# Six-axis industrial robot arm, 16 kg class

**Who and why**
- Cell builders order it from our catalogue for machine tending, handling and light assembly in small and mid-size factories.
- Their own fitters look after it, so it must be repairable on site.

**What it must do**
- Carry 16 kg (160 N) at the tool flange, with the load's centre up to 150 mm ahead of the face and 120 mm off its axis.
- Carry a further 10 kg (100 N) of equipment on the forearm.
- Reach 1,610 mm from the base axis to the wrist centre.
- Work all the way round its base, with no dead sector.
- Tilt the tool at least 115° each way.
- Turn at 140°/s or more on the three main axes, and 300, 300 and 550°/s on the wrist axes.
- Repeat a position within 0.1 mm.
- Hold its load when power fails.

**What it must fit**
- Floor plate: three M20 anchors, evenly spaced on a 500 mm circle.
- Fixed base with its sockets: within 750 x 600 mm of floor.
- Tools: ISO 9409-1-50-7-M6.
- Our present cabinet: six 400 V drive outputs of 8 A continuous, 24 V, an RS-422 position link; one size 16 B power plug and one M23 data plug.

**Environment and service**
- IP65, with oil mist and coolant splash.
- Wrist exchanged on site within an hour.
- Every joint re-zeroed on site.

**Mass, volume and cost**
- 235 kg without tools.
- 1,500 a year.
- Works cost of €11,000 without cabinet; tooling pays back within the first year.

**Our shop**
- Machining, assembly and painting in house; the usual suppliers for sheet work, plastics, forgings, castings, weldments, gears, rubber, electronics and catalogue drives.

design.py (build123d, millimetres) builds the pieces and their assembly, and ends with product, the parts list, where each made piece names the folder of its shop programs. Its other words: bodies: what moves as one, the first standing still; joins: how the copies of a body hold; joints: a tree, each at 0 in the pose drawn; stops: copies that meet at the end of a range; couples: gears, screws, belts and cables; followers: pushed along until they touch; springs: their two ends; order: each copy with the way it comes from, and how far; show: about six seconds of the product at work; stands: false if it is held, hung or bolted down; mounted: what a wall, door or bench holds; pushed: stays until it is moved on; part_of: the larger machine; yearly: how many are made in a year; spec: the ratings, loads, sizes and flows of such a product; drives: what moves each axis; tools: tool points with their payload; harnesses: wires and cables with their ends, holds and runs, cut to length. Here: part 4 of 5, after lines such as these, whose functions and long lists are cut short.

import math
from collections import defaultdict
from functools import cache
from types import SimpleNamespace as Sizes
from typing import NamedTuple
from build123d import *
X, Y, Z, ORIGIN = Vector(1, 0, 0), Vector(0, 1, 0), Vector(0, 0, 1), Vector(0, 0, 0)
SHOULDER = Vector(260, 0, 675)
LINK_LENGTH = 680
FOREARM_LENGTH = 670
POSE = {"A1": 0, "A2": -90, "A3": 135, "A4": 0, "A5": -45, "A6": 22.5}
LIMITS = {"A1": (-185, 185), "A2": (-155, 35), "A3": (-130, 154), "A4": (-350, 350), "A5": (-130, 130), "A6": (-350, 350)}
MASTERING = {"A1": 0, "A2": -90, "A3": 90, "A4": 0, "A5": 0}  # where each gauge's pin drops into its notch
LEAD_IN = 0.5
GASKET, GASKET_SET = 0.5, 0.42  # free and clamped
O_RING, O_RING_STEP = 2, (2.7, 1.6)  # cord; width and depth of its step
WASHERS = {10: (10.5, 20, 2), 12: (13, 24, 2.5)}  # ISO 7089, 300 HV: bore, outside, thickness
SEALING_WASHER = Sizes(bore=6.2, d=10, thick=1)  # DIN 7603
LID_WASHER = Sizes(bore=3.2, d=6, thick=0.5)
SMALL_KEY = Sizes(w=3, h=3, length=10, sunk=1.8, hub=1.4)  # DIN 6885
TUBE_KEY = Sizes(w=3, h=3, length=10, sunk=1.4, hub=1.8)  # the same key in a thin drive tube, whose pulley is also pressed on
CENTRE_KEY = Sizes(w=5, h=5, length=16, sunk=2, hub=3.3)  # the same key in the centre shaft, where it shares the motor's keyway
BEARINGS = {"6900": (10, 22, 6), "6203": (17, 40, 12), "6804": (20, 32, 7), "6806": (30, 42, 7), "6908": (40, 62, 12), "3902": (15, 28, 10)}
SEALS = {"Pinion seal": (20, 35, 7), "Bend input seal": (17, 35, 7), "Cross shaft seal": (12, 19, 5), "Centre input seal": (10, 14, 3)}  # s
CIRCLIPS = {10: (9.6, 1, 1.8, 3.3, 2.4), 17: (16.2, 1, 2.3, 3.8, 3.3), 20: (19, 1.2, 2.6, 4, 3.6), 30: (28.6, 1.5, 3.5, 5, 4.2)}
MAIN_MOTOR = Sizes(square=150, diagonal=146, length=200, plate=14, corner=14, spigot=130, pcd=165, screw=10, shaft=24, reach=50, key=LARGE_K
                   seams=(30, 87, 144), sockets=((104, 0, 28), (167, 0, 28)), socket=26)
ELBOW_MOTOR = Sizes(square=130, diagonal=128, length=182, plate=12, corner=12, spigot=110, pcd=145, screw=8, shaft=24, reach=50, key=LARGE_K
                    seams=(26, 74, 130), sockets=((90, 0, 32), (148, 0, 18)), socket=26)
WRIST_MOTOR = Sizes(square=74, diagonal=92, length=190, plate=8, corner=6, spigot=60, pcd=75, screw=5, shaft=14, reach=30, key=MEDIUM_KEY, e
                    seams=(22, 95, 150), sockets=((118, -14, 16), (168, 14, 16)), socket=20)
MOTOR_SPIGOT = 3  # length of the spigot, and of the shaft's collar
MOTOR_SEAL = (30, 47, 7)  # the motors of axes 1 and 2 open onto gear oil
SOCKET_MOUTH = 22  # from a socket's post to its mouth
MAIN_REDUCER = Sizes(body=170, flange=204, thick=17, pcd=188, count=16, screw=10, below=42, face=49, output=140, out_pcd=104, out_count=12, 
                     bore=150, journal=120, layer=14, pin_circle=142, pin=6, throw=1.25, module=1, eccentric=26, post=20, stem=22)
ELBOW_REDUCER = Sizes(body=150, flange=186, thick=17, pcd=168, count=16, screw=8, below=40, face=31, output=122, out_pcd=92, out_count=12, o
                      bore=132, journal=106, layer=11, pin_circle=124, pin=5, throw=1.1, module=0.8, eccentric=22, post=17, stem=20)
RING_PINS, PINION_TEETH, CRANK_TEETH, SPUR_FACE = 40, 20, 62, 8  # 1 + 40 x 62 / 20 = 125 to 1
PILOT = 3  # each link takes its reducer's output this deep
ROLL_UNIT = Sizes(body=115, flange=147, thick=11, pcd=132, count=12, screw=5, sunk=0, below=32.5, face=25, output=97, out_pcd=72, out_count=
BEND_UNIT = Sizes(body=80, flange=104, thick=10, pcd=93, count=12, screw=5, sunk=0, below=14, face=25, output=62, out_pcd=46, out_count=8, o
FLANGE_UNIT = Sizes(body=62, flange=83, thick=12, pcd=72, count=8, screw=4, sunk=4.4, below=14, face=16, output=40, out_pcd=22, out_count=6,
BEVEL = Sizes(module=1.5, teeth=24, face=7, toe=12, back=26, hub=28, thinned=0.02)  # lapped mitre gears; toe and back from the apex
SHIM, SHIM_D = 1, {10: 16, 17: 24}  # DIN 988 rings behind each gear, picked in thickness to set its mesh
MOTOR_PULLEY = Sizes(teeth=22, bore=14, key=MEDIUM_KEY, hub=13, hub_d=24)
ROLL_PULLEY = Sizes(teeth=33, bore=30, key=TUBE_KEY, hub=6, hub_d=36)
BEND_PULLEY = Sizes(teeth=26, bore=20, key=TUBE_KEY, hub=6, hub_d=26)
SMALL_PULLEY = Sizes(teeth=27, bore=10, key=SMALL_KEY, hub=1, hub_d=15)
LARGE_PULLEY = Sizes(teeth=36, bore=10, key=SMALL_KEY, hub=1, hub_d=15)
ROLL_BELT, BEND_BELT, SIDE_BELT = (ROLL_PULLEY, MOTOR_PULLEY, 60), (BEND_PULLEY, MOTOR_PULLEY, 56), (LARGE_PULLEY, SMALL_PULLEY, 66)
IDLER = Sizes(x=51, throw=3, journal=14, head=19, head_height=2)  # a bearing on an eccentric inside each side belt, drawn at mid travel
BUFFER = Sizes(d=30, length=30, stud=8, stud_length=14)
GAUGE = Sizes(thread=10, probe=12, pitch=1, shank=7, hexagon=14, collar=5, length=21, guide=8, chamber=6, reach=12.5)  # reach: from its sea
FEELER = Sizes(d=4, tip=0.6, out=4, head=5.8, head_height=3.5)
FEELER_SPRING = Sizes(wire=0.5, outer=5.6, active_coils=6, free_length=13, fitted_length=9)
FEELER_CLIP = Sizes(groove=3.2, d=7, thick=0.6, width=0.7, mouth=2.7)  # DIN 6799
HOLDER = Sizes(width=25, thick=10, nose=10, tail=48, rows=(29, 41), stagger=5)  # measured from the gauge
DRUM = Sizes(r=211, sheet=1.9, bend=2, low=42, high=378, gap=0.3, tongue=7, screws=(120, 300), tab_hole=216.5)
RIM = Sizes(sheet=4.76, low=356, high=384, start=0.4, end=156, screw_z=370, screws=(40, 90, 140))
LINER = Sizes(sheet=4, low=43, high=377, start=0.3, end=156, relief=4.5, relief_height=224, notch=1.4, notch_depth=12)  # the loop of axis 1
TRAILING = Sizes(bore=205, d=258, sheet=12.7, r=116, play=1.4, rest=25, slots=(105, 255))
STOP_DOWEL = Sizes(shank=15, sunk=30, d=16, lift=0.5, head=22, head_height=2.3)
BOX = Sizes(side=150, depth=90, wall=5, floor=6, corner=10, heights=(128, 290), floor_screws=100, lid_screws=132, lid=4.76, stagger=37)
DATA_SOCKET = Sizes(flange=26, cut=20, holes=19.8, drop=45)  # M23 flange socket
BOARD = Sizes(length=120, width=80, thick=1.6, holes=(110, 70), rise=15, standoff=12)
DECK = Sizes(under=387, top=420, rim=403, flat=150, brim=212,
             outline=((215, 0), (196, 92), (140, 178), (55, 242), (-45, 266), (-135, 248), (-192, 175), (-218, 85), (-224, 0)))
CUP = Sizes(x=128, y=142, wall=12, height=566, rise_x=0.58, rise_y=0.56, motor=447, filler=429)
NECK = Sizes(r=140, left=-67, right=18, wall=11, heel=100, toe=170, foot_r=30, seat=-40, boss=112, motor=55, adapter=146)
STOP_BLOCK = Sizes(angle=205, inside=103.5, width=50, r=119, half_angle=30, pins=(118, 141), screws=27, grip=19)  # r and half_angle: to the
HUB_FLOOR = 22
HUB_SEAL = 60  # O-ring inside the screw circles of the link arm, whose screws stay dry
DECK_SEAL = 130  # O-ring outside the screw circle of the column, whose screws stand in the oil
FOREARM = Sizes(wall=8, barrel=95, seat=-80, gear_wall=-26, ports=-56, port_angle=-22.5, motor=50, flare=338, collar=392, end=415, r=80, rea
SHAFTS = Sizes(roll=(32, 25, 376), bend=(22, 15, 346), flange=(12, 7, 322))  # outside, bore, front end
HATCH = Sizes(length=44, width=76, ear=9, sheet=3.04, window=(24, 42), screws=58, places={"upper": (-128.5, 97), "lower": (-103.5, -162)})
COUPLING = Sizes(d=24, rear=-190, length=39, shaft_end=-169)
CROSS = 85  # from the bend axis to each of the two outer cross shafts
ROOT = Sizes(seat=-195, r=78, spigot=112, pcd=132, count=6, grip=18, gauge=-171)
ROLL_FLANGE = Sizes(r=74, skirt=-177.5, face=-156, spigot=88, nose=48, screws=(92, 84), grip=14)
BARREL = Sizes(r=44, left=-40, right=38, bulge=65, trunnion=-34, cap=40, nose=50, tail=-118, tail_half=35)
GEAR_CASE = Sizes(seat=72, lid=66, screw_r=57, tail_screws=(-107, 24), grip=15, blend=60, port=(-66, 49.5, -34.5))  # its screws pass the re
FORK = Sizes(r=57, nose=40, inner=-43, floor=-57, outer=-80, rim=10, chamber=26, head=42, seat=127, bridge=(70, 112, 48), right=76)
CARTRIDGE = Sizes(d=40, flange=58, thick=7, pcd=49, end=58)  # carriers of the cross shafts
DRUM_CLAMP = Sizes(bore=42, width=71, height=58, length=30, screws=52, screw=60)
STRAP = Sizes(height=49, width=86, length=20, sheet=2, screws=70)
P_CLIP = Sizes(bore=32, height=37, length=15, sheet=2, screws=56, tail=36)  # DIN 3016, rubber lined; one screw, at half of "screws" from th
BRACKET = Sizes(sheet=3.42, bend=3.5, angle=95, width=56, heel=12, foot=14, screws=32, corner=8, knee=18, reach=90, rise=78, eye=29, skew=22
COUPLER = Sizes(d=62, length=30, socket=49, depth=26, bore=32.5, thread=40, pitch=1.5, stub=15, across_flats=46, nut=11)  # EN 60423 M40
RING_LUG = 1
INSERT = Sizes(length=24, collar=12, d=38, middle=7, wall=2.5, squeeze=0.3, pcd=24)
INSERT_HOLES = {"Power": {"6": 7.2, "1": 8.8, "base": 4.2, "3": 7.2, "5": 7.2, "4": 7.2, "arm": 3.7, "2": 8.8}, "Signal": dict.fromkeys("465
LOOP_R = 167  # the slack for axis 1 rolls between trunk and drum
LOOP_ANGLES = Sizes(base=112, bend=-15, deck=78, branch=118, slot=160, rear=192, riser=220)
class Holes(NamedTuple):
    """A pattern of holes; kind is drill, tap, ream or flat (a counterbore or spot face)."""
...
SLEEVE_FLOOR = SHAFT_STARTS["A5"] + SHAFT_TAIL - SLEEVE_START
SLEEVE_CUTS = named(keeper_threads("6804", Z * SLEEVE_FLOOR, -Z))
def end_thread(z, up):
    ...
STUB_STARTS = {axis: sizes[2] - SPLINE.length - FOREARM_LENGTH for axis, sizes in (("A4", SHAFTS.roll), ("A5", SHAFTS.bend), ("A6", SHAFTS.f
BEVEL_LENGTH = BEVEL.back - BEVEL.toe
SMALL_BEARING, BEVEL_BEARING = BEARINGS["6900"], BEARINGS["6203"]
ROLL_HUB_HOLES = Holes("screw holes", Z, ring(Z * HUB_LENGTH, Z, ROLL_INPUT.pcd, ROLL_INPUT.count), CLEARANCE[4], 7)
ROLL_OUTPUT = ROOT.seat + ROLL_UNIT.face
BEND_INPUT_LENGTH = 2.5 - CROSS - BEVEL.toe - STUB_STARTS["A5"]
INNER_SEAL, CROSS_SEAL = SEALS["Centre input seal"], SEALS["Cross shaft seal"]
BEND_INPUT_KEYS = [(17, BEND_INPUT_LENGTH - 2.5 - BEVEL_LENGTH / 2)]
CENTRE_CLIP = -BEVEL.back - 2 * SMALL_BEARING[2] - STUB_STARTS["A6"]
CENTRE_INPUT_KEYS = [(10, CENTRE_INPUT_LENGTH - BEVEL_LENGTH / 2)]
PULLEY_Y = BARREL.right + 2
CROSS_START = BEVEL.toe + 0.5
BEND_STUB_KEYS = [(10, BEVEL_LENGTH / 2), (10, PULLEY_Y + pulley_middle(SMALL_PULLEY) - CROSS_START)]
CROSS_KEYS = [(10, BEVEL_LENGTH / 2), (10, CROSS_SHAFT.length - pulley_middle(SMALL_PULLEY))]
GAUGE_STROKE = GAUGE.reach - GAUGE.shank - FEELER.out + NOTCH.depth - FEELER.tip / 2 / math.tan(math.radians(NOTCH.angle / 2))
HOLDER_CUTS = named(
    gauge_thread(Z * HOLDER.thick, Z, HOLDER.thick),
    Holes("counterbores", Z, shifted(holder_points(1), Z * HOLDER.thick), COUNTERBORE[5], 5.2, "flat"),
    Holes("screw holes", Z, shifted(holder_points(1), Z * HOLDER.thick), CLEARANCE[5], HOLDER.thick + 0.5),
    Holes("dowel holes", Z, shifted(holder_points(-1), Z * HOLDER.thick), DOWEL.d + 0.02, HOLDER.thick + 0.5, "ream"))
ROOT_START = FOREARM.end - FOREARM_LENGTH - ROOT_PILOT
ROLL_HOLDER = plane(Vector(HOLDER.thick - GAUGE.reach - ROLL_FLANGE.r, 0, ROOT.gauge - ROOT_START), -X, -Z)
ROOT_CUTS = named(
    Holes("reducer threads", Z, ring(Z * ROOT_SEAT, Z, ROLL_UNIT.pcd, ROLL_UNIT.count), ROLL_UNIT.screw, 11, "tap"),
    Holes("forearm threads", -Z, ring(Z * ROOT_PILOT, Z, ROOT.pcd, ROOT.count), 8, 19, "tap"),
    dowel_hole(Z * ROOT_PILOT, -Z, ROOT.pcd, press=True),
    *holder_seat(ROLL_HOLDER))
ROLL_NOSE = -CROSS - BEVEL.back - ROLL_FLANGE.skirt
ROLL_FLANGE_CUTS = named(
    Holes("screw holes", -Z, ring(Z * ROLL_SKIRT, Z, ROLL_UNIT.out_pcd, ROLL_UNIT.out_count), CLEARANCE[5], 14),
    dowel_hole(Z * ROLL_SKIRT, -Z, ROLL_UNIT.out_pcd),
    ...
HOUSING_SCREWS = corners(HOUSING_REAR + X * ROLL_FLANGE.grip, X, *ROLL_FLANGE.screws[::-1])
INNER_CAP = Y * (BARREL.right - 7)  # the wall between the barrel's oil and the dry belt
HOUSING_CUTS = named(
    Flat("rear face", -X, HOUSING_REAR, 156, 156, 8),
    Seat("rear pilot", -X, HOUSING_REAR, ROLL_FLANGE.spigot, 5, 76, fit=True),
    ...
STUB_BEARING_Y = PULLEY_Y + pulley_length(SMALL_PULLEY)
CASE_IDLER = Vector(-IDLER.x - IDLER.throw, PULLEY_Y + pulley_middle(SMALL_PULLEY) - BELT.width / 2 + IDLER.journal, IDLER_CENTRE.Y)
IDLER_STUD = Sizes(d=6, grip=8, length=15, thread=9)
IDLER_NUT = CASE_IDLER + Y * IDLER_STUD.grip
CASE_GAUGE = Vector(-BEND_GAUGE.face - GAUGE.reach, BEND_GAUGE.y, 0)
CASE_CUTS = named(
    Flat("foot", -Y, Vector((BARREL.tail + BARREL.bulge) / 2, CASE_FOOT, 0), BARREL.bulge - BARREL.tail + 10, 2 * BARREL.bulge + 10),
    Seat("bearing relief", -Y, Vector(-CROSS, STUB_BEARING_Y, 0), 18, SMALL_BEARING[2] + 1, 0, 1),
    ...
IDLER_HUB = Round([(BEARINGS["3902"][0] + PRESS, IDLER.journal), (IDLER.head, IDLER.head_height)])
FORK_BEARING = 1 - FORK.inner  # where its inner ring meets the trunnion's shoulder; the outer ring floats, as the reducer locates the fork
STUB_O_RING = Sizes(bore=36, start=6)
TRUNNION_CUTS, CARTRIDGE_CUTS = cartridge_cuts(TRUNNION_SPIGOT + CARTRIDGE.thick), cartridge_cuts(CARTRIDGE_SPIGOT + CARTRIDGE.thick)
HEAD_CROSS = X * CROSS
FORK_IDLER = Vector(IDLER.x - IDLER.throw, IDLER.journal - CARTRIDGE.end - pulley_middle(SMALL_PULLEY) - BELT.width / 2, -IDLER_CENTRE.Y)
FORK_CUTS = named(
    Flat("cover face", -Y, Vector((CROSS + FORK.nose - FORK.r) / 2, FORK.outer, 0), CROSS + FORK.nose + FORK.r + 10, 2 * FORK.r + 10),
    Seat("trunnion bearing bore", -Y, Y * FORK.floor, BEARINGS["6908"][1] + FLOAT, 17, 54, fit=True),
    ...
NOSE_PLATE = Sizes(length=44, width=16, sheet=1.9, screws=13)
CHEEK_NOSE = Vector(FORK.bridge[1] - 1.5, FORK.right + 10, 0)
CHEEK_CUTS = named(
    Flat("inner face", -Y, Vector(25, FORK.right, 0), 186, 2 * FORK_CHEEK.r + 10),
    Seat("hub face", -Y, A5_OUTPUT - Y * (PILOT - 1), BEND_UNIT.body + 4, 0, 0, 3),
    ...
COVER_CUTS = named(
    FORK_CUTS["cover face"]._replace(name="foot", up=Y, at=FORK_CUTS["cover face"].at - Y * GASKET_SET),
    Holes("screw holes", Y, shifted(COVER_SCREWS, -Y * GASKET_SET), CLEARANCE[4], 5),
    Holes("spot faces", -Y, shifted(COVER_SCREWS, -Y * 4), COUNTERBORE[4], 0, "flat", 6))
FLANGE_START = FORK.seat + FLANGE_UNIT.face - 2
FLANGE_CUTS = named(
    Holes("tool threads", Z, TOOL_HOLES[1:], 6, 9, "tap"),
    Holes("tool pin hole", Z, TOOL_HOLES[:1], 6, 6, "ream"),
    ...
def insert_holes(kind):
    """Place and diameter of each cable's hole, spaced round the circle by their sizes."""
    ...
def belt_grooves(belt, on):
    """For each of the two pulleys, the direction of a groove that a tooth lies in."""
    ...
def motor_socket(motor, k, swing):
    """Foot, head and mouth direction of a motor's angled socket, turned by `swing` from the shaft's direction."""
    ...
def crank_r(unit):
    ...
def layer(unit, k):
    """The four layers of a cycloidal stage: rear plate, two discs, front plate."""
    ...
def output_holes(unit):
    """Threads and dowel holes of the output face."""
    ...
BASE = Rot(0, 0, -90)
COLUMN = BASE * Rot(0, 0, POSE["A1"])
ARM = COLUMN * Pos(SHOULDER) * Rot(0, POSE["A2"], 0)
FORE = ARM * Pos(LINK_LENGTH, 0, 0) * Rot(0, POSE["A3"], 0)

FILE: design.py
WRIST = FORE * Pos(on_roll_axis(FOREARM_LENGTH))
HEAD = WRIST * Rot(0, POSE["A5"], 0)
FLANGE = HEAD * Rot(POSE["A6"], 0, 0)

PLACES, BODIES, JOINS, JOINTS, COUPLES, STOPS, SPRINGS, ORDER = defaultdict(list), defaultdict(list), [], [], [], [], [], []
BENCHES = [ORDER]


def point(frame, p):
    return [round(v, 4) for v in (frame * Pos(p)).position]


def way(frame, v):
    return [round(c, 7) for c in (frame * Pos(v)).position - frame.position]


def copies(piece, body, *places):
    names = [f"{piece}-{len(PLACES[piece]) + k + 1}" for k in range(len(places))]
    PLACES[piece] += places
    BODIES[body] += names
    return names


def put(names, frame=None, side=Z, travel=60, **more):
    BENCHES[-1].append({"put": names, **({"from": way(frame, side), "travel": travel} if frame else {}), **more})
    return names[0]


def fit(piece, body, at, side=Z, travel=60):
    """One copy that comes in along one of its own axes; side None starts a bench."""
    return put(copies(piece, body, at), at if side else None, side, travel)


def open_bench():
    BENCHES.append([])


def close_bench(name, frame, side, travel):
    steps = BENCHES.pop()
    BENCHES[-1].append({"group": name, "steps": steps})
    put([f"@{name}"], frame, side, travel)


def screw_in(piece, body, frame, holes, grip=0, sideways=0):
    """A copy in each of the holes, bearing `grip` above their face; `sideways`: the height at which it is brought in from the side."""
    length = piece.rpartition("x")[2]
    screws = copies(piece, body, *[frame * place(p + holes.up * grip, holes.up) for p in holes.points])
    if sideways:
        for screw, p in zip(screws, holes.points):
            put([screw], path=[way(frame, holes.up * sideways), way(frame, (p - holes.up * p.dot(holes.up)).normalized() * 160)])
    else:
        put(screws, frame, holes.up, (int(length) if length.isdigit() else 18) + 4)


def washered_screws(d, length, body, frame, holes, grip=0):
    screw_in(f"Washer M{d}", body, frame, holes, grip)
    screw_in(f"Screw M{d}x{length}", body, frame, holes, grip + WASHERS[d][2])


def press_in(piece, body, at, host, side=Z, travel=40):
    JOINS.append([fit(piece, body, at, side, travel), host, "press"])


def dowel_in(body, frame, holes, host, piece="Dowel"):
    for p in holes.points:
        press_in(piece, body, frame * place(p - holes.up * holes.depth, holes.up), host, Z, holes.depth + 5)


def key_in(body, shaft, keys, piece="Key 3x3", key=SMALL_KEY, along=None):
    """`along`: the way out of a housing in which the shaft already lies."""
    for d, z in keys:
        names = copies(piece, body, shaft * Pos(d / 2 - key.sunk, 0, z))
        put(names, path=[way(shaft, X * 4), along]) if along else put(names, shaft, X, 4)


def bearing_in(size, shaft, housing, at, side=Z, travel=40):
    """shaft, housing: (body, the copy that the ring is pressed onto or into, if any)."""
    rings = [copies(f"Bearing {size} {part} ring", body, at)[0] for part, (body, _) in (("inner", shaft), ("outer", housing))]
    JOINS.extend([ring_, seat, "press"] for ring_, (_, seat) in zip(rings, (shaft, housing)) if seat)
    put(rings, at, side, travel)


def circlip_on(d, body, frame, face, travel=8):
    """A clip that comes up the frame's Z and bears on `face`."""
    shaft = [name for name in BODIES[body] if "shaft" in name][-1]
    JOINS.append([fit(f"Circlip {d}", body, frame * Pos(0, 0, face - CIRCLIPS[d][1]), -Z, travel), shaft, "snap"])


def hinge(name, on, moves, frame, at=ORIGIN, axis=Z, **more):
    JOINTS.append({"name": name, "type": "hinge", "on": on, "moves": moves, "at": point(frame, at), "axis": way(frame, axis), **more})


def main_axis(name, on, moves, frame, axis):
    hinge(name, on, moves, frame, ORIGIN, axis, range=[limit - POSE[name] for limit in LIMITS[name]])


def spinning(body, on, frame, drive, ratio, between, at=ORIGIN, axis=Z, **more):
    hinge(body, on, body, frame, at, axis)
    COUPLES.append({"follows": body, "drive": drive, **({"ratio": ratio} if ratio else {}), "between": between, **more})


def gauge_in(axis, body, seat, notched):
    """Builds a gauge on the bench and screws it onto its seat; `notched` is the copy that its pin feels."""
    name, at = f"{axis} gauge", seat * Pos(0, 0, -GAUGE.shank)
    open_bench()
    cartridge = fit("Gauge cartridge", body, at, None)
    spring = fit("Gauge spring", body, at * Pos(0, 0, GAUGE.guide), Z, 20)
    pin = fit("Gauge pin", name, at * Pos(0, 0, -FEELER.out), Z, 30)
    clip = fit("Gauge clip", name, at * Pos(0, 0, -FEELER_CLIP.thick), -X, 8)
    close_bench(name, at, Z, 14)
    fit("Gauge cap", body, seat * Pos(0, 0, GAUGE.collar), Z, 12)
    JOINS.append([clip, pin, "snap"])
    JOINTS.append({"name": name, "type": "slide", "on": body, "moves": name, "at": point(at, ORIGIN), "axis": way(at, -Z), "range": [0, round(GAUGE_STROKE, 2)],
                   "after": {axis: MASTERING[axis] - POSE[axis]}})
    STOPS.extend({"joint": name, "at": end, "between": pair} for end, pair in zip(JOINTS[-1]["range"], ([clip, cartridge], [pin, notched])))
    SPRINGS.append({"copy": spring, "from": [body, point(at, Z * GAUGE.guide)], "to": [name, point(at, Z * (GAUGE.guide + FEELER_SPRING.fitted_length))]})


def holder_on(body, frame, on, cuts, host):
    """Dowels and screws a gauge holder to its face, and gives its place."""
    dowel_in(body, frame, cuts["holder dowel holes"], host)
    at = frame * on.location
    fit("Gauge holder", body, at, Z, 12)
    screw_in("Screw M5x16", body, at, HOLDER_CUTS["counterbores"], -HOLDER_CUTS["counterbores"].depth)
    return at


def clamp_saddle(piece, body, frame, clamp):
    return fit(piece, body, frame * place(clamp.centre, -clamp.up, clamp.along), -Z, 40)


def clamp_cap(piece, body, frame, clamp):
    if clamp.size in (STRAP, P_CLIP):
        cap = fit(piece, body, frame * place(clamp.at, clamp.up, clamp.along), Z, clamp.size.height + 5)
        screw_in("Button screw M6x12", body, frame, clamp.threads(""), clamp.size.sheet)
    else:
        cap = fit(piece, body, frame * place(clamp.centre, clamp.up, clamp.along), Z, 40)
        screw_in(f"Screw M6x{clamp.size.screw}", body, frame, clamp.threads(""), clamp.size.screw - 11, 75 * (clamp.size is DRUM_CLAMP))
    return cap


def cycloidal_reducer(axis, name, unit, at, case_body, carrier_body, sense):
    """Puts a main reducer and screws its case down; sense: how its carrier turns about its own Z as the axis turns."""
    fit(f"O-ring {unit.body}", case_body, at * Pos(0, 0, -O_RING_STEP[1] / 2), Z, 40)
    parts = copies(f"{name} case", case_body, at) + copies(f"{name} carrier", carrier_body, at)
    parts += copies(f"{name} bearing", case_body, at * Pos(0, 0, layer(unit, 0) + 2), at * Pos(0, 0, layer(unit, 3)))
    parts += copies(f"{name} seal", case_body, at * place(Z * (unit.face - PILOT - 3), -Z))
    sides = ((1, 1), (2, -1))
    cranks = [copies(f"{name} crank", f"{axis} crank {k}", at * Pos(side * crank_r(unit), 0))[0] for k, side in sides]
    discs = [copies(f"{name} disc", f"{axis} disc {k}", at * Pos(side * unit.throw, 0, layer(unit, k)) * Rot(0, 0, 90 - 90 * side))[0] for k, side in sides]
    for (k, side), crank, disc in zip(sides, cranks, discs):
        spinning(f"{axis} crank {k}", carrier_body, at, f"{axis} disc 1", -1, [crank, discs[0]], X * side * crank_r(unit), unit=True)
        # Each disc rides on both cranks, and is hinged on the first
        spinning(f"{axis} disc {k}", f"{axis} crank 1", at, axis, sense * RING_PINS, [disc, parts[unit is MAIN_REDUCER]], X * (crank_r(unit) + side * unit.throw), unit=True)
    # The dowel is pressed in on the bench, with the carrier's rear plate on a ring anvil, so that no bearing takes the force
    case, carrier, *others = parts
    open_bench()
    put([carrier, case, *others, *cranks, *discs])
    dowel_in(carrier_body, at, output_holes(unit)[1], carrier)
    close_bench(f"{axis} reducer", at, Z, 110)
    screw_in(f"Screw M{unit.screw}x{35 if unit is MAIN_REDUCER else 30}", case_body, at, Holes("", Z, ring(ORIGIN, Z, unit.pcd, unit.count), 0, 0), unit.thick)
    return cranks[0]


def motor_parts(case, name, body, rotor_body, at, rotor_at):
    seal = copies(f"{name} seal", body, at * Pos(0, 0, MOTOR_SPIGOT - MOTOR_SEAL[2])) if name == "Main motor" else []
    put(copies(case, body, at) + copies(f"{name} rotor", rotor_body, rotor_at) + copies(f"{name} brake", body, at) + copies(f"{name} resolver", body, at) + seal)


def main_motor(axis, case, name, motor, pinion_name, at, body, carrier_body, reducer, crank):
    """Builds a motor up with its pinion on the bench, and slides it into mesh."""
    rotor = Plane(at.position, x_dir=way(reducer, X), z_dir=way(at, Z)).location
    open_bench()
    motor_parts(case, name, body, f"{axis} rotor", at, rotor)
    gear = fit(pinion_name, f"{axis} rotor", rotor * Pos(0, 0, MOTOR_SPIGOT))
    tip = Z * (MOTOR_SPIGOT + PINIONS[axis].length)
    if motor is ELBOW_MOTOR:  # keeps the oil out of the pinion's bore, and so out of the dry forearm
        fit("Sealing washer", f"{axis} rotor", rotor * Pos(tip), Z, 10)
        tip += Z * SEALING_WASHER.thick
    screw_in(f"Screw M6x{PINION_SCREWS[axis]}", f"{axis} rotor", rotor, Holes("", Z, [tip], 0, 0))
    fit(f"O-ring {motor.spigot}", body, at * Pos(0, 0, O_RING_STEP[1] / 2), Z, 10)
    close_bench(f"{axis} motor", at, -Z, 190)
    screw_in(f"Screw M{motor.screw}x{30 if motor is MAIN_MOTOR else 25}", body, at, Holes("", -Z, ring(ORIGIN, Z, motor.pcd, 4), 0, 0), motor.plate)
    # The rotor runs in its motor's bearings; it is hinged on the coaxial carrier, against which the pinion's ratio counts
    spinning(f"{axis} rotor", carrier_body, reducer, f"{axis} crank 1", -CRANK_TEETH / PINION_TEETH, [gear, crank])


def wrist_motor(axis, keyway):
    at = MOTORS[axis]
    rotor, body = FORE * place(WRIST_MOTORS[axis], X, keyway), "centre shaft" if axis == "A6" else f"{axis} rotor"
    open_bench()
    motor_parts("Wrist motor case", "Wrist motor", "forearm", body, at, rotor)
    if axis != "A6":
        fit("Motor pulley", body, rotor * Pos(0, 0, MOTOR_SPIGOT))
        screw_in("End screw M5x12", body, rotor, Holes("", Z, [Z * (MOTOR_SPIGOT + pulley_length(MOTOR_PULLEY))], 0, 0))
    close_bench(f"{axis} motor", at, -Z, 60)
    screw_in("Screw M5x16", "forearm", FORE, FOREARM_CUTS[f"{axis} motor threads"], WRIST_MOTOR.plate)


def wrist_unit(name, at, case_body, output_body, output_at, input_body, input_at):
    put(copies(f"{name} case", case_body, at) + copies(f"{name} output", output_body, output_at) + copies(f"{name} input", input_body, input_at))


def meshing(axis, keyway, mate_axis):
    """The keyway's direction on the mitre gear that meshes with one about `axis`."""
    turned_by = math.degrees(math.atan2(keyway.dot(axis.cross(mate_axis)), keyway.dot(mate_axis)))
    return turn(axis, mate_axis, 180 / BEVEL.teeth - turned_by)


def end_screw(body, frame, z, up):
    screw_in("End screw M4x8", body, frame, end_thread(z, up))


def mitre_gear(body, at, shaft_at, key):
    """Shim, key and gear on a shaft's end; the apex lies at the origin of `at`."""
    bore, _ = key
    fit(f"Shim {bore}", body, at * Pos(0, 0, BEVEL.back - SHIM), -Z, 20)
    key_in(body, shaft_at, [key], along=way(at, -Z * 80))
    return fit(f"Bevel gear {bore}", body, at, -Z, 30)


def idler_in(name, piece, body, at, bearing_at):
    """An eccentric with the bearing pressed up to its head."""
    open_bench()
    eccentric = fit(piece, body, at, None)
    bearing_in("3902", (body, eccentric), (name, None), bearing_at * Pos(0, 0, IDLER.journal - BEARINGS["3902"][2]), -Z)
    close_bench(name, at, Z, 40)


def cross_cartridge(name, piece, cuts, frame, body, shaft_body, keyway):
    """A cross shaft in its two bearings, with its bevel gear; the apex lies at the frame's origin."""
    seat, shaft_at = frame * place(-Y * BEVEL.back, -Y), frame * place(ORIGIN, -Y, keyway)
    open_bench()
    cartridge = fit(piece, body, seat, None)
    press_in("Cross shaft seal", body, seat * place(Z * (SMALL_BEARING[2] + 1 + CROSS_SEAL[2]), -Z), cartridge)
    shaft = fit("Cross shaft", shaft_body, shaft_at * Pos(0, 0, CROSS_START), Z, 70)
    bearing_in("6900", (shaft_body, shaft), (body, cartridge), shaft_at * Pos(0, 0, BEVEL.back), -Z)
    bearing_in("6900", (shaft_body, shaft), (body, cartridge), shaft_at * Pos(0, 0, CARTRIDGE.end - SMALL_BEARING[2]))
    key_in(shaft_body, shaft_at * Pos(0, 0, CROSS_START), CROSS_KEYS[1:])
    gear = mitre_gear(shaft_body, shaft_at, shaft_at * Pos(0, 0, CROSS_START), CROSS_KEYS[0])
    end_screw(shaft_body, shaft_at, BEVEL.toe, -Z)
    close_bench(name, seat, Z, 90)
    screw_in("Screw M4x10", body, seat, cuts["counterbores"], -cuts["counterbores"].depth)
    return cartridge, gear, shaft_at


PINION_SCREWS = {"A1": 55, "A2": 90, "A3": 110}
MOTORS = {"A1": COLUMN * place(Z * CUP.motor, -Z, -X), "A2": COLUMN * place(SHOULDER + Y * NECK.motor, -Y, -Z), "A3": FORE * place(Y * FOREARM.motor, -Y, (Z - X).normalized()),
          **{axis: FORE * place(at, X, Y) for axis, at in WRIST_MOTORS.items()}}
SWINGS = {"A1": (-90, -90), "A2": (90, 90), "A3": (-125, 180), "A4": (0, 0), "A5": (0, 0), "A6": (0, 0)}  # how the power and resolver sockets are turned

main_axis("A1", "base", "column", COLUMN * Pos(TRUNK_TOP), Z)
main_axis("A2", "column", "link arm", ARM * Pos(Y * NECK.seat), Y)
main_axis("A3", "link arm", "forearm", FORE * Pos(A3_SEAT), Y)
main_axis("A4", "forearm", "wrist", WRIST * Pos(X * ROOT.seat), X)
main_axis("A5", "wrist", "head", HEAD, Y)
main_axis("A6", "head", "flange", FLANGE * Pos(X * FORK.seat), X)

# ---------------------------------------------------------------- base and axis 1
fit("Base frame", "base", BASE, None)
screw_in("Oil plug", "base", BASE, BASE_CUTS["A1 drain"])
dowel_in("base", BASE, BASE_CUTS["back plate dowel holes"], "Base frame-1")
fit("Back plate", "base", BASE, Z, 30)
screw_in("Screw M8x45", "base", BASE, BASE_CUTS["back plate counterbores"], -BASE_CUTS["back plate counterbores"].depth)
clamp_saddle("Drum clamp half", "base", BASE, BASE_CLAMP)
A1_REDUCER = BASE * Pos(TRUNK_TOP)
a1_crank = cycloidal_reducer("A1", "Main reducer", MAIN_REDUCER, A1_REDUCER, "base", "column", 1)
TRAILING_AT = A1_REDUCER * Rot(0, 0, TRAILING.rest)
open_bench()
fit("Trailing stop", "trailing stop", TRAILING_AT, None)
JOINS.append([fit("Trailing lug", "trailing stop", TRAILING_AT * Pos(0, 0, TRAILING.sheet)), "Trailing stop-1", "weld"])
close_bench("trailing stop", BASE, Z, 80)
for p in STOP_DOWELS:
    press_in("Stop dowel", "base", BASE * Pos(p - Z * STOP_DOWEL.sunk), "Base frame-1", Z, 60)
hinge("trailing stop", "base", "trailing stop", TRAILING_AT, range=[-TRAILING_TRAVEL, TRAILING_TRAVEL])

BLOCK_AT = COLUMN * Rot(0, 0, STOP_BLOCK.angle) * Pos(0, 0, DECK.under - BUFFER.d)
open_bench()
fit("Column", "column", COLUMN, None)
dowel_in("column", COLUMN, COLUMN_CUTS["stop pin holes"], "Column-1", "Stop pin")
fit("Stop block", "column", BLOCK_AT, -Z, 30)
screw_in("Screw M10x40", "column", BLOCK_AT, BLOCK_CUTS["counterbores"], -BLOCK_CUTS["counterbores"].depth)
for k in (1, 2):
    screw_in("Buffer", "column", BLOCK_AT, BLOCK_CUTS[f"buffer thread {k}"])
clamp_saddle("Drum clamp half", "column", COLUMN, DECK_CLAMP)
fit(f"O-ring {DECK_SEAL}", "column", COLUMN * Pos(A1_OUTPUT + Z * O_RING_STEP[1] / 2), -Z, 40)
close_bench("column", COLUMN, Z, 120)
washered_screws(12, 40, "column", A1_REDUCER, output_holes(MAIN_REDUCER)[0], HUB_FLOOR)
main_motor("A1", "Column motor case", "Main motor", MAIN_MOTOR, "Column pinion", MOTORS["A1"], "column", "column", A1_REDUCER, a1_crank)

# ---------------------------------------------------------------- axis 2
A2_REDUCER = ARM * place(Y * NECK.seat, -Y)
a2_crank = cycloidal_reducer("A2", "Main reducer", MAIN_REDUCER, A2_REDUCER, "column", "link arm", -1)
for port in ("A1 filler", "A2 filler", "A2 drain"):
    screw_in("Oil plug", "column", COLUMN, COLUMN_CUTS[port])
for k in (1, 2):
    screw_in("Buffer", "column", COLUMN, COLUMN_CUTS[f"buffer thread {k}"])
gauge_in("A1", "column", COLUMN * Pos(DECK_GAUGE), "Back plate-1")
gauge_in("A2", "column", holder_on("column", COLUMN, SHOULDER_HOLDER, COLUMN_CUTS, "Column-1") * Rot(180, 0, 0), "Link arm-1")
screw_in("Blanking screw", "column", COLUMN, COLUMN_CUTS["accessory threads"])
clamp_saddle("Arm clamp half", "column", COLUMN, RISER_CLAMP)
clamp_saddle("Small clamp half", "column", COLUMN, REAR_CLAMP)
main_motor("A2", "Shoulder motor case", "Main motor", MAIN_MOTOR, "Shoulder pinion", MOTORS["A2"], "column", "link arm", A2_REDUCER, a2_crank)
open_bench()
fit("Link arm", "link arm", ARM, None)
for hub in (A2_OUTPUT, A3_OUTPUT):
    fit(f"O-ring {HUB_SEAL}", "link arm", ARM * place(hub - Y * O_RING_STEP[1] / 2, Y), Z, 40)
close_bench("link arm", ARM, -Y, 80)
washered_screws(12, 40, "link arm", ARM, LINK_CUTS["A2 spot faces"])

# ---------------------------------------------------------------- forearm, on the bench
# Each belt's teeth set the turn of its pulleys, and so of the shafts and bevel gears keyed to them
ROLL_BELT_PLANE, BEND_BELT_PLANE = plane(on_roll_axis(BELT_PLANES["A4"]), X, -Z), plane(on_roll_axis(BELT_PLANES["A5"]), X, Z)
CASE_BELT_PLANE = plane(Y * (PULLEY_Y + pulley_middle(SMALL_PULLEY)), Y, -X)
FORK_BELT_PLANE = plane(-Y * (CARTRIDGE.end + pulley_middle(SMALL_PULLEY)), Y, X)
roll_key, roll_motor_key = belt_grooves(ROLL_BELT, ROLL_BELT_PLANE)
bend_groove, bend_motor_key = belt_grooves(BEND_BELT, BEND_BELT_PLANE)
bend_unit_key, stub_key = belt_grooves(SIDE_BELT, CASE_BELT_PLANE)
inner_cross_key, head_cross_key = belt_grooves(SIDE_BELT, FORK_BELT_PLANE)
bend_input_key, centre_key, flange_unit_key = meshing(Y, stub_key, -X), meshing(-Y, turn(inner_cross_key, Y, POSE["A5"]), -X), meshing(-Y, head_cross_key, X)
bend_key = min((turn(bend_input_key, X, 360 * k / spline_teeth(SHAFTS.bend[1])) for k in range(spline_teeth(SHAFTS.bend[1]))),
               key=lambda spoke: abs(math.remainder(spoke.get_angle(bend_groove), 360 / BEND_PULLEY.teeth)))

open_bench()
fit("Forearm", "forearm", FORE, None)
ROLL_AT, BEND_AT = (FORE * place(on_roll_axis(SHAFT_STARTS[axis]), X, keyway) for axis, keyway in (("A4", roll_key), ("A5", bend_key)))
bearing_in("6806", ("roll shaft", "Roll shaft-1"), ("forearm", "Forearm-1"), FORE * place(on_roll_axis(ROLL_PULLEY_X), X), -Z, 130)
for p in FOREARM_CUTS["keeper threads"].points:
    put(copies("End screw M4x8", "forearm", FORE * place(p, -X)), path=[way(FORE, move) for move in (-X * 12, (on_roll_axis(p.X) - p) / 2, -X * 120)])
fit("Roll shaft", "roll shaft", ROLL_AT, Z, 560)  # a sleeve backs the inner ring from behind
key_in("roll shaft", ROLL_AT, [(ROLL_PULLEY.bore, SHAFT_KEYS["A4"])], key=TUBE_KEY, along=way(FORE, -X * 130))
press_in("Roll pulley", "roll shaft", FORE * place(on_roll_axis(ROLL_PULLEY_X), -X, roll_key), "Roll shaft-1", Z, 130)
circlip_on(ROLL_PULLEY.bore, "roll shaft", ROLL_AT, SHAFT_TAIL)
# Each belt is endless: it is fed in through its hatch, slipped over the pulley's open end, and held open there for its motor
put(copies("Roll belt", "forearm", FORE * ROLL_BELT_PLANE.location), in_place="threaded")
open_bench()
fit("Bend shaft", "bend shaft", BEND_AT, None)
key_in("bend shaft", BEND_AT, [(BEND_PULLEY.bore, SHAFT_KEYS["A5"])], key=TUBE_KEY)
press_in("Bend pulley", "bend shaft", FORE * place(on_roll_axis(BEND_PULLEY_X), -X, bend_key), "Bend shaft-1")
close_bench("bend shaft", FORE, -X, 600)
put(copies("Bend belt", "forearm", FORE * BEND_BELT_PLANE.location), in_place="threaded")
SLEEVE_AT = FORE * place(on_roll_axis(SLEEVE_START), X)
open_bench()
fit("Bearing sleeve", "forearm", SLEEVE_AT, None)
bearing_in("6804", ("bend shaft", "Bend shaft-1"), ("forearm", "Bearing sleeve-1"), SLEEVE_AT * Pos(0, 0, SLEEVE_FLOOR), -Z, 70)
screw_in("End screw M4x8", "forearm", SLEEVE_AT, SLEEVE_CUTS["keeper threads"])
close_bench("bearing sleeve", SLEEVE_AT, -Z, 80)  # pushed home by its inner ring, with the shaft backed from the front
circlip_on(BEND_PULLEY.bore, "bend shaft", BEND_AT, SHAFT_TAIL)
CENTRE_AT, COUPLING_AT = (FORE * place(on_roll_axis(x), X, centre_key) for x in (SHAFT_STARTS["A6"], COUPLING.rear))
open_bench()
fit("Centre shaft", "centre shaft", CENTRE_AT, None)
key_in("centre shaft", CENTRE_AT, [(SHAFTS.flange[0], SHAFT_KEYS["A6"])], "Key 5x5", CENTRE_KEY)
fit("Motor coupling", "centre shaft", COUPLING_AT, -Z, 30)
screw_in("Set screw", "centre shaft", COUPLING_AT, COUPLING_SCREWS)
close_bench("centre shaft", FORE, -X, 560)
for axis, keyway in (("A4", roll_motor_key), ("A5", bend_motor_key), ("A6", centre_key)):
    wrist_motor(axis, keyway)
for name, on in HATCHES.items():
    fit("Hatch gasket", "forearm", FORE * on.offset((GASKET_SET - GASKET) / 2).location, Z, 20)
    fit("Belt hatch", "forearm", FORE * on.offset(GASKET_SET).location, Z, 20)
    screw_in("Button screw M4x12", "forearm", FORE, FOREARM_CUTS[f"{name} hatch threads"], GASKET_SET + HATCH.sheet)
press_in("Pinion seal", "forearm", FORE * place(Y * (GEAR_FLOOR + ELBOW_SEAL[2]), -Y), "Forearm-1", Z, 60)
A3_REDUCER = ARM * place(Vector(LINK_LENGTH, FOREARM.seat, 0), -Y)
a3_crank = cycloidal_reducer("A3", "Elbow reducer", ELBOW_REDUCER, A3_REDUCER, "forearm", "link arm", 1)
main_motor("A3", "Elbow motor case", "Elbow motor", ELBOW_MOTOR, "Elbow pinion", MOTORS["A3"], "forearm", "link arm", A3_REDUCER, a3_crank)
for port in ("A3 filler", "A3 drain"):
    screw_in("Oil plug", "forearm", FORE, FOREARM_CUTS[port])
for k in (1, 2):
    screw_in("Elbow buffer", "forearm", FORE, FOREARM_CUTS[f"buffer thread {k}"])
gauge_in("A3", "forearm", holder_on("forearm", FORE, ELBOW_HOLDER, FOREARM_CUTS, "Forearm-1") * Rot(180, 0, 0), "Link arm-1")
close_bench("forearm", FORE, Y, 80)
washered_screws(10, 35, "link arm", ARM, LINK_CUTS["A3 spot faces"])
screw_in("Screw M8x12", "link arm", ARM, LINK_CUTS["accessory thread"])

# ---------------------------------------------------------------- wrist, on the bench
ROOT_AT, ROLL_UNIT_AT, ROLL_FLANGE_AT = (WRIST * place(X * x, X) for x in (ROOT_START, ROOT.seat, ROLL_FLANGE.skirt))
open_bench()
fit("Wrist root", "forearm", ROOT_AT, None)
dowel_in("forearm", ROOT_AT, ROOT_CUTS["dowel hole"], "Wrist root-1")
HUB_AT = WRIST * place(X * STUB_STARTS["A4"], X, roll_key)
open_bench()
wrist_unit("Roll reducer", ROLL_UNIT_AT, "forearm", "wrist", ROLL_UNIT_AT, "roll shaft", WRIST * place(X * ROOT.seat, X, roll_key))
fit("Roll hub", "roll shaft", HUB_AT, -Z, 20)
screw_in("Screw M4x12", "roll shaft", HUB_AT, ROLL_HUB_HOLES._replace(up=-Z), 6)
close_bench("roll reducer", WRIST, X, 150)
screw_in("Screw M5x20", "forearm", ROOT_AT, ROOT_CUTS["reducer threads"], ROLL_UNIT.thick)
dowel_in("wrist", ROLL_UNIT_AT, output_holes(ROLL_UNIT)[1], "Roll reducer output-1")

BEND_INPUT_AT, BEND_GEAR_AT = WRIST * place(X * STUB_STARTS["A5"], X, bend_input_key), WRIST * place(-X * CROSS, -X, bend_input_key)
open_bench()
fit("Roll flange", "wrist", ROLL_FLANGE_AT, None)
press_in("Bend input seal", "wrist", ROLL_FLANGE_AT * Pos(0, 0, ROLL_NOSE - BEVEL_BEARING[2] - 1 - SEALS["Bend input seal"][2]), "Roll flange-1")
for x, side in ((ROLL_OUTPUT, -Z), (-CROSS - BEVEL.back - BEVEL_BEARING[2], Z)):
    bearing_in("6203", ("bend shaft", "Bend input shaft-1"), ("wrist", "Roll flange-1"), WRIST * place(X * x, X), side)
open_bench()
fit("Bend input shaft", "bend shaft", BEND_INPUT_AT, None)
press_in("Steady bush", "bend shaft", BEND_INPUT_AT, "Bend input shaft-1", -Z)  # keeps the long centre shaft from whirling
press_in("Centre input seal", "bend shaft", BEND_INPUT_AT * Pos(0, 0, BEND_INPUT_LENGTH - INNER_SEAL[2]), "Bend input shaft-1")
close_bench("bend input shaft", BEND_INPUT_AT, -Z, 100)
circlip_on(17, "bend shaft", BEND_INPUT_AT, ROLL_OUTPUT - STUB_STARTS["A5"], 180)
bend_gear = mitre_gear("bend shaft", BEND_GEAR_AT, BEND_INPUT_AT, BEND_INPUT_KEYS[0])
circlip_on(17, "bend shaft", BEND_GEAR_AT, BEVEL.toe)
close_bench("roll flange", WRIST, X, 190)

screw_in("Screw M5x20", "wrist", ROLL_FLANGE_AT, ROLL_FLANGE_CUTS["counterbores"], -ROLL_FLANGE_CUTS["counterbores"].depth)
dowel_in("wrist", ROLL_FLANGE_AT, ROLL_FLANGE_CUTS["housing dowel hole"], "Roll flange-1")

CENTRE_INPUT_AT, CENTRE_GEAR_AT = WRIST * place(X * STUB_STARTS["A6"], X, centre_key), WRIST * place(ORIGIN, -X, centre_key)
open_bench()
fit("Wrist housing", "wrist", WRIST, None)
for k in (1, 0):
    bearing_in("6900", ("centre shaft", "Centre input shaft-1"), ("wrist", "Wrist housing-1"), CENTRE_GEAR_AT * Pos(0, 0, BEVEL.back + k * SMALL_BEARING[2]), -Z, 100)
open_bench()
fit("Centre input shaft", "centre shaft", CENTRE_INPUT_AT, None)
circlip_on(10, "centre shaft", CENTRE_INPUT_AT, CENTRE_CLIP, 335)
close_bench("centre input shaft", WRIST, -X, 160)  # a sleeve backs the inner rings from the front
centre_gear = mitre_gear("centre shaft", CENTRE_GEAR_AT, CENTRE_INPUT_AT, CENTRE_INPUT_KEYS[0])
end_screw("centre shaft", CENTRE_GEAR_AT, BEVEL.toe, -Z)
close_bench("wrist housing", WRIST, X, 300)
screw_in("Screw M8x25", "wrist", WRIST, Holes("", X, HOUSING_SCREWS, 0, 0), sideways=28)
_, inner_gear, INNER_CROSS_AT = cross_cartridge("trunnion", "Trunnion", TRUNNION_CUTS, WRIST, "wrist", "inner cross shaft", turn(inner_cross_key, Y, POSE["A5"]))
for mouth, up in ((X * BARREL.nose, X), (INNER_CAP, Y)):
    press_in("End cap", "wrist", WRIST * place(mouth - up * LEAD_IN, up), "Wrist housing-1", Z, 20)
dowel_in("wrist", WRIST, HOUSING_CUTS["gear case dowel holes"], "Wrist housing-1")

# The gear case is filled from its open side, so that the belt goes on slack and in sight
BEND_OUTPUT_AT, BEND_PULLEY_AT = HEAD * place(Y * GEAR_CASE.seat, Y), WRIST * place(Y * STUB_BEARING_Y, -Y, bend_unit_key)
BEND_UNIT_AT = WRIST * place(Y * GEAR_CASE.seat, Y) * Rot(0, 0, 180 / BEND_UNIT.count)
STUB_AT, STUD_AT = WRIST * place(-X * CROSS, Y, stub_key), WRIST * place(CASE_IDLER + Y * IDLER_STUD.length, -Y)
open_bench()
fit("Bend gear case", "wrist", WRIST, None)
idler_in("bend idler", "Idler stud", "wrist", STUD_AT, STUD_AT * Pos(IDLER.throw, 0, IDLER_STUD.length))
fit("Thin nut", "wrist", WRIST * place(IDLER_NUT, Y), Z, 12)
open_bench()
wrist_unit("Bend reducer", BEND_UNIT_AT, "wrist", "head", BEND_OUTPUT_AT, "bend input", WRIST * place(Y * GEAR_CASE.seat, Y, bend_unit_key))
key_in("bend input", BEND_PULLEY_AT, [(LARGE_PULLEY.bore, pulley_length(LARGE_PULLEY) / 2)])
fit("Large pulley", "bend input", BEND_PULLEY_AT, Z, 30)
end_screw("bend input", BEND_PULLEY_AT, pulley_length(LARGE_PULLEY), Z)
close_bench("bend reducer", WRIST, Y, 60)
screw_in("Screw M5x20", "wrist", WRIST, CASE_CUTS["reducer threads"], BEND_UNIT.thick)
fit("Side belt", "wrist", WRIST * CASE_BELT_PLANE.location, -Z, 30)
open_bench()
fit("Stub cartridge", "wrist", STUB_AT * Pos(0, 0, BEVEL.back), None)
fit(f"O-ring {STUB_O_RING.bore}", "wrist", STUB_AT * Pos(0, 0, BEVEL.back + STUB_O_RING.start + O_RING_STEP[0] / 2), -Z, 10)
press_in("Cross shaft seal", "wrist", STUB_AT * place(Z * (BARREL.right - LEAD_IN), -Z), "Stub cartridge-1", -Z)
bearing_in("6900", ("bend stub", "Bend stub shaft-1"), ("wrist", "Stub cartridge-1"), STUB_AT * Pos(0, 0, BEVEL.back), -Z)
fit("Bend stub shaft", "bend stub", STUB_AT * Pos(0, 0, CROSS_START), Z, 40)
stub_gear = mitre_gear("bend stub", STUB_AT, STUB_AT * Pos(0, 0, CROSS_START), BEND_STUB_KEYS[0])
end_screw("bend stub", STUB_AT, BEVEL.toe, -Z)
key_in("bend stub", STUB_AT * Pos(0, 0, CROSS_START), BEND_STUB_KEYS[1:])
fit("Small pulley", "bend stub", STUB_AT * Pos(0, 0, PULLEY_Y), Z, 30)
bearing_in("6900", ("bend stub", "Bend stub shaft-1"), ("wrist", None), STUB_AT * Pos(0, 0, STUB_BEARING_Y))
close_bench("bend stub", WRIST, -Y, 40)
close_bench("gear case", WRIST, Y, 50)
screw_in("Screw M5x25", "wrist", WRIST, CASE_CUTS["counterbores"])
dowel_in("head", BEND_OUTPUT_AT, output_holes(BEND_UNIT)[1], "Bend reducer output-1")

bearing_in("6908", ("wrist", "Trunnion-1"), ("head", None), HEAD * place(-Y * FORK_BEARING, -Y), Z, 50)
open_bench()
fit("Swivel fork", "head", HEAD, None)
dowel_in("head", HEAD, FORK_CUTS["bridge dowel hole"], "Swivel fork-1")
_, head_gear, HEAD_CROSS_AT = cross_cartridge("head cartridge", "Head cartridge", CARTRIDGE_CUTS, HEAD * Pos(HEAD_CROSS), "head", "head cross shaft", head_cross_key)
FLANGE_GEAR_AT = HEAD * place(HEAD_CROSS, X, flange_unit_key)
open_bench()
wrist_unit("Flange reducer", HEAD * place(X * FORK.seat, X), "head", "flange", FLANGE * place(X * FORK.seat, X), "flange input", HEAD * place(X * FORK.seat, X, flange_unit_key))
flange_gear = mitre_gear("flange input", FLANGE_GEAR_AT, FLANGE_GEAR_AT, (10, BEVEL.back - BEVEL_LENGTH / 2))
end_screw("flange input", FLANGE_GEAR_AT, BEVEL.toe, -Z)
close_bench("flange reducer", HEAD, X, 60)
screw_in("Screw M4x16", "head", HEAD, FORK_CUTS["reducer threads"], FLANGE_UNIT.thick - FLANGE_UNIT.sunk)
close_bench("swivel fork", HEAD, -Y, 40)
fit("Fork cheek", "head", HEAD, Y, 40)
screw_in("Screw M6x16", "head", HEAD, CHEEK_CUTS["hub counterbores"])
screw_in("Screw M6x25", "head", HEAD, CHEEK_CUTS["arm counterbores"])
fit("Large pulley", "inner cross shaft", INNER_CROSS_AT * Pos(0, 0, CARTRIDGE.end), Z, 30)
BUSH_AT = HEAD * place(FORK_IDLER + X * IDLER.throw, -Y)
idler_in("flange idler", "Idler bush", "head", BUSH_AT, BUSH_AT)
screw_in("Screw M5x25", "head", HEAD, FORK_CUTS["idler thread"], IDLER_HUB.length)
fit("Side belt", "head", HEAD * FORK_BELT_PLANE.location, -Z, 30)
fit("Small pulley", "head cross shaft", HEAD_CROSS_AT * place(Z * (CARTRIDGE.end + pulley_length(SMALL_PULLEY)), -Z), -Z, 30)
for body, shaft_at in (("inner cross shaft", INNER_CROSS_AT), ("head cross shaft", HEAD_CROSS_AT)):
    end_screw(body, shaft_at, CARTRIDGE.end + pulley_length(SMALL_PULLEY), Z)
fit("Cover gasket", "head", HEAD * Plane.XZ.offset(-FORK.outer - (GASKET - GASKET_SET) / 2).location, Z, 20)
fit("Belt cover", "head", HEAD, -Y, 20)
screw_in("Screw M4x12", "head", HEAD, COVER_CUTS["spot faces"])
TOOL_FLANGE_AT = FLANGE * place(X * FLANGE_START, X)
dowel_in("flange", FLANGE * place(X * FORK.seat, X), output_holes(FLANGE_UNIT)[1], "Flange reducer output-1", "Flange dowel")
fit("Tool flange", "flange", TOOL_FLANGE_AT, Z, 20)
screw_in("Screw M4x12", "flange", TOOL_FLANGE_AT, FLANGE_CUTS["counterbores"], -FLANGE_CUTS["counterbores"].depth)
fit("Nose plate", "head", HEAD * place(CHEEK_NOSE, X), Z, 20)
screw_in("Screw M4x8", "head", HEAD, CHEEK_CUTS["nose threads"], NOSE_PLATE.sheet)
for body, frame, cuts in (("wrist", WRIST, HOUSING_CUTS), ("head", HEAD, FORK_CUTS)):
    for name, port in cuts.items():
        if name.endswith(("filler", "drain")):
            screw_in("Oil plug", body, frame, port)
screw_in("Belt plug", "wrist", WRIST, CASE_CUTS["belt port"])
for k in (1, 2):
    screw_in("Wrist buffer", "wrist", WRIST, HOUSING_CUTS[f"buffer thread {k}"])
gauge_in("A4", "forearm", holder_on("forearm", ROOT_AT, ROLL_HOLDER, ROOT_CUTS, "Wrist root-1") * Pos(0, 0, HOLDER.thick), "Roll flange-1")
gauge_in("A5", "wrist", WRIST * place(CASE_GAUGE, -X), "Fork cheek-1")
close_bench("wrist", WRIST, X, 140)
for p in FOREARM_CUTS["wrist counterbores"].points:
    fit("Screw M8x35", "forearm", FORE * place(p, -X), Z, 85)

# The wrist's three drive trains, from each axis back to its motor
# The bend and centre shafts have bearings in both forearm and wrist, which share their axis; they are hinged on the wrist
# Each belt runs round its pulleys, and is listed with the link that houses it
spinning("roll shaft", "forearm", WRIST, "A4", -ROLL_UNIT.ratio, ["Roll reducer input-1", "Roll reducer output-1"], X * ROOT.seat, X, unit=True)
spinning("A4 rotor", "forearm", MOTORS["A4"], "roll shaft", None, ["Motor pulley-1", "Roll pulley-1"], belt="Roll belt-1")
spinning("bend input", "wrist", BEND_UNIT_AT, "A5", -BEND_UNIT.ratio, ["Bend reducer input-1", "Bend reducer output-1"], unit=True)
spinning("bend stub", "wrist", STUB_AT, "bend input", None, ["Small pulley-1", "Large pulley-1"], belt="Side belt-1")
spinning("bend idler", "wrist", STUD_AT, "bend input", None, ["Bearing 3902 outer ring-1", "Large pulley-1"], X * IDLER.throw + Z * (IDLER_STUD.length + IDLER.journal / 2), belt="Side belt-1")
spinning("bend shaft", "wrist", WRIST, "bend stub", 1, [bend_gear, stub_gear], -X * CROSS, X)
spinning("A5 rotor", "forearm", MOTORS["A5"], "bend shaft", None, ["Motor pulley-2", "Bend pulley-1"], belt="Bend belt-1")
spinning("flange input", "head", FLANGE_GEAR_AT, "A6", -FLANGE_UNIT.ratio, ["Flange reducer input-1", "Flange reducer output-1"], unit=True)
spinning("head cross shaft", "head", HEAD_CROSS_AT, "flange input", -1, [head_gear, flange_gear])
spinning("inner cross shaft", "wrist", INNER_CROSS_AT, "head cross shaft", None, ["Large pulley-2", "Small pulley-2"], belt="Side belt-2")
spinning("flange idler", "head", BUSH_AT, "head cross shaft", None, ["Bearing 3902 outer ring-2", "Small pulley-2"], Z * IDLER.journal / 2, belt="Side belt-2")
spinning("centre shaft", "wrist", CENTRE_GEAR_AT, "inner cross shaft", -1, [centre_gear, inner_gear])

# ---------------------------------------------------------------- boxes, harness clamps and drum
clamp_saddle("Arm clamp half", "link arm", ARM, LINK_CLAMPS[0])
BRACKET_AT = FORE * BRACKET_SEAT.location
COUPLER_AT = BRACKET_AT * BRACKET_LEAF.location * Pos(BRACKET.reach, BRACKET.rise)
fit("Conduit bracket", "forearm", BRACKET_AT, Z, 30)
screw_in("Screw M6x16", "forearm", FORE, FOREARM_CUTS["bracket threads"], BRACKET.sheet)
fit("Conduit coupler", "forearm", COUPLER_AT, Z, 30)
fit("Coupler nut", "forearm", COUPLER_AT * place(-Z * BRACKET.sheet, -Z), Z, 20)
BOXES = [BASE * place(centre, -X) for centre in BOX_CENTRES]
LIDS = [box * Pos(0, 0, BOX.depth + GASKET_SET) for box in BOXES]
for box in BOXES:
    fit("Connector box", "base", box)
    screw_in("Screw M6x16", "base", box, BOX_CUTS["spot faces"])
    fit("Box gasket", "base", box * Pos(0, 0, BOX.depth - (GASKET - GASKET_SET) / 2), Z, 20)
screw_in("Screw M6x10", "base", BASE, BASE_CUTS["earth thread"], RING_LUG)
screw_in("Screw M6x10", "link arm", ARM, LINK_CUTS["earth thread"], RING_LUG)

open_bench()
fit("Power lid", "base", LIDS[0], None)
fit("Motor socket", "base", LIDS[0] * Pos(BOX.stagger, 0, BOX.lid), Z, 30)
screw_in("Screw M4x8", "base", LIDS[0], POWER_LID_THREADS, 4)
close_bench("power lid", LIDS[0], Z, 45)
BOARD_AT = LIDS[1] * place(Vector(BOARD.rise, 0, -BOARD.standoff), -Z, -Y)
open_bench()
fit("Converter lid", "base", LIDS[1], None)
fit("Data socket", "base", LIDS[1] * Pos(-DATA_SOCKET.drop, 0, BOX.lid), Z, 30)
screw_in("Screw M3x6", "base", LIDS[1], DATA_LID_THREADS, 3)
put(copies("Standoff", "base", *[LIDS[1] * place(p, -Z) for p in STANDOFFS]), LIDS[1], -Z, 20)
screw_in("Lid washer", "base", LIDS[1], Holes("", Z, STANDOFFS, 3, 0), BOX.lid)
screw_in("Screw M3x10", "base", LIDS[1], Holes("", Z, STANDOFFS, 3, 0), BOX.lid + LID_WASHER.thick)
fit("Resolver board", "base", BOARD_AT, Z, 20)
screw_in("Screw M3x6", "base", LIDS[1], Holes("", -Z, STANDOFFS, 3, 0), BOARD.standoff + BOARD.thick)
close_bench("converter lid", LIDS[1], Z, 45)
for box in BOXES:
    screw_in("Screw M5x12", "base", box, BOX_CUTS["lid threads"], GASKET_SET + BOX.lid)

# Inserts and clamps close round the harness from the base outward
HOLDS = {"forearm": {"by": "Conduit coupler-1", "at": point(COUPLER_AT, Z * COUPLER.length / 2), "along": way(COUPLER_AT, -Z)}}
for k, (kind, box) in enumerate(zip(INSERT_HOLES, BOXES), 1):
    insert_at = box * place(BOX_WINDOW - Z * INSERT.middle, -Z)
    insert = fit(f"{kind} insert", "base", insert_at, Z, 30)
    JOINS.extend([insert, wall, "press"] for wall in ("Back plate-1", f"Connector box-{k}"))
    HOLDS |= {f"{kind.lower()} hole {name}": {"by": insert, "at": point(insert_at, at), "along": way(insert_at, Z)} for name, (at, _) in insert_holes(kind).items()}
CLAMPS = {"base": ("Drum clamp half", "base", BASE, BASE_CLAMP), "deck": ("Drum clamp half", "column", COLUMN, DECK_CLAMP),
          "rear": ("Small clamp half", "column", COLUMN, REAR_CLAMP), "riser": ("Arm clamp half", "column", COLUMN, RISER_CLAMP),
          "shoulder": ("Arm clamp half", "link arm", ARM, LINK_CLAMPS[0]), "elbow": ("Conduit strap", "link arm", ARM, OUTLET_CLAMP),
          "side": ("P-clip", "forearm", FORE, SIDE_CLIP), "motors": ("P-clip", "forearm", FORE, MOTOR_CLIP)}
for name, (piece, body, frame, clamp) in CLAMPS.items():
    HOLDS[name] = {"by": clamp_cap(piece, body, frame, clamp), "at": point(frame, clamp.centre), "along": way(frame, clamp.along)}

screw_in("Anchor bolt", "base", BASE, BASE_CUTS["anchor spot faces"], sideways=80)
fit("Seam strip", "base", BASE, X, 30)
for piece, drum_at, rim_at, liner_at in (("Drum right", BASE, BASE, BASE), ("Drum left", *[BASE * Pos(0, 0, band.low + band.high) * Rot(180, 0, 0) for band in (DRUM, RIM, LINER)])):
    open_bench()
    fit(piece, "base", drum_at, None)
    JOINS.append([fit("Drum liner", "base", liner_at, -Y, 260), f"{piece}-1", "glue"])  # elastic adhesive over its whole back
    fit("Rim half", "base", rim_at, Y, 260)
    for holes in RIM_HOLES[1]:
        screw_in("Button screw M4x6", "base", rim_at, holes._replace(up=-holes.up), DRUM.sheet)
    close_bench(piece.lower(), drum_at, Y, 260)
for holes in (SEAM_THREADS, BACK_CUTS["drum threads right"], BACK_CUTS["drum threads left"]):
    screw_in("Button screw M6x6" if holes is SEAM_THREADS else "Button screw M6x12", "base", BASE, holes, DRUM.sheet)

# ================================================================ wiring
# The cabinet holds the fuses, the six servo drivers, the brake outputs and the stop circuit, which cuts the drivers and drops the brakes.
#   Each driver limits its motor's current, and trips on that motor's temperature.
# Motor socket: for each motor three phases of 400 V from its own driver (A1, A2 6.5 A; A3 3.6 A; A4 to A6 1.8 A), earth,
#   and 24 V for its brake (0.8 A at most), in one screened six-core cable. Base and link arm each have an earth wire of their own;
#   column and forearm are earthed by their motors' flanges.
# Data socket: 24 V, 0.3 A for the resolver board, and its RS-422 link.
# Resolver board: 12 V for the excitation and 3.3 V for the logic; J1 to J6 each reach one motor's resolver and temperature
#   sensor through a screened eight-core cable.
# Each screen is earthed all round in its motor's plug, and in the conductive insert of its box.
DATA_NETS = ["+24V", "GND", "TXP", "TXN", "RXP", "RXN"]
CORE_COLOURS = ["white", "brown", "green", "yellow", "grey", "pink", "blue", "red"]
SOCKET_FIELDS = {"1": (6, -21), "6": (6, 0), "2": (6, 21), "3": (-6, -21), "5": (-6, 0), "4": (-6, 21), "base": (0, -36), "arm": (0, 36)}
# Case, motor, plug, core section, amps
FEEDS = {1: ("Column motor case-1", MAIN_MOTOR, "M23", 1, 6.5), 2: ("Shoulder motor case-1", MAIN_MOTOR, "M23", 1, 6.5), 3: ("Elbow motor case-1", ELBOW_MOTOR, "M23", 0.5, 3.6),
         **{axis: (f"Wrist motor case-{axis - 3}", WRIST_MOTOR, "M17", 0.5, 1.8) for axis in (4, 5, 6)}}


def resolver_nets(axis):
    return ["EXCP", "EXCN", f"SIN{axis}", "VMID", f"COS{axis}", "VMID", f"TEMP{axis}", "GND"]


def motor_end(axis, k):
    case, motor, plug, *_ = FEEDS[axis]
    _, head, mouth = motor_socket(motor, k, SWINGS[f"A{axis}"][k])
    frame = MOTORS[f"A{axis}"]
    return {"on": case, "by": f"{plug} {(6, 12)[k]}", "at": point(frame, head + mouth * SOCKET_MOUTH), "out": way(frame, mouth), "keyed": "coded insert and axis tag"}


def socket_end(name):
    """One cable's contacts in the back of the motor socket, or an earth screw of its frame."""
    middle = Vector(BOX.stagger, 0, BOX.lid - 12) + Vector(SOCKET_FIELDS[name])
    pins = [middle + Vector(6 * (k % 2 - 0.5), 7 * (k // 2 - 1)) for k in range(6)] if name.isdigit() else [middle]
    return {"on": "Motor socket-1", "by": "ferrule", "at": point(LIDS[0], middle), "out": way(LIDS[0], -Z), "row": way(LIDS[0], Y), "amps": 16,
            "pins": {str(k): point(LIDS[0], p) for k, p in enumerate(pins, 1)}}


def led(frame, *points):
    return [point(frame, Vector(p)) for p in points]


def breakout(frame, at, along):
    return {"at": point(frame, Vector(at)), "along": way(frame, along.normalized())}


def power_cable(axis):
    *_, section, amps = FEEDS[axis]
    cores = [(f"U{axis}", "black", amps), (f"V{axis}", "brown", amps), ("PE", "green-yellow", 0), (f"BRAKE{axis}", "red", 0.8), (f"RETURN{axis}", "blue", 0.8), (f"W{axis}", "grey", amps)]
    return {"kind": f"6x{section:g} screened robot cable 600 V", "from": f"power {axis}", "to": f"motor {axis}",
            "cores": [[net, str(pin), str(pin), colour, load] for pin, (net, colour, load) in enumerate(cores, 1)]}


def resolver_cable(axis):
    return {"kind": "8x0.14 screened robot cable, twisted pairs", "from": f"board {axis}", "to": f"resolver {axis}",
            "cores": [[net, str(pin), str(pin), colour, 0.05] for pin, (net, colour) in enumerate(zip(resolver_nets(axis), CORE_COLOURS), 1)]}


LOOP_MIDDLE, LOOP_BEND = (DECK_CLAMP.centre.Z + BASE_CLAMP.centre.Z) / 2, (DECK_CLAMP.centre.Z - BASE_CLAMP.centre.Z) / 2
ROLLING_LOOP = [*[polar(LOOP_R, angle, BASE_CLAMP.centre.Z) for angle in range(85, LOOP_ANGLES.bend, -25)],
                *[polar(LOOP_R, LOOP_ANGLES.bend - math.degrees(p.X / LOOP_R), LOOP_MIDDLE + p.Y) for p in (polar(LOOP_BEND, angle) for angle in range(-90, 91, 30))],
                *[polar(LOOP_R, angle, DECK_CLAMP.centre.Z) for angle in range(LOOP_ANGLES.bend + 25, 65, 25)]]
HARNESSES = [
    {"name": "Robot", "after": "Box gasket-2",
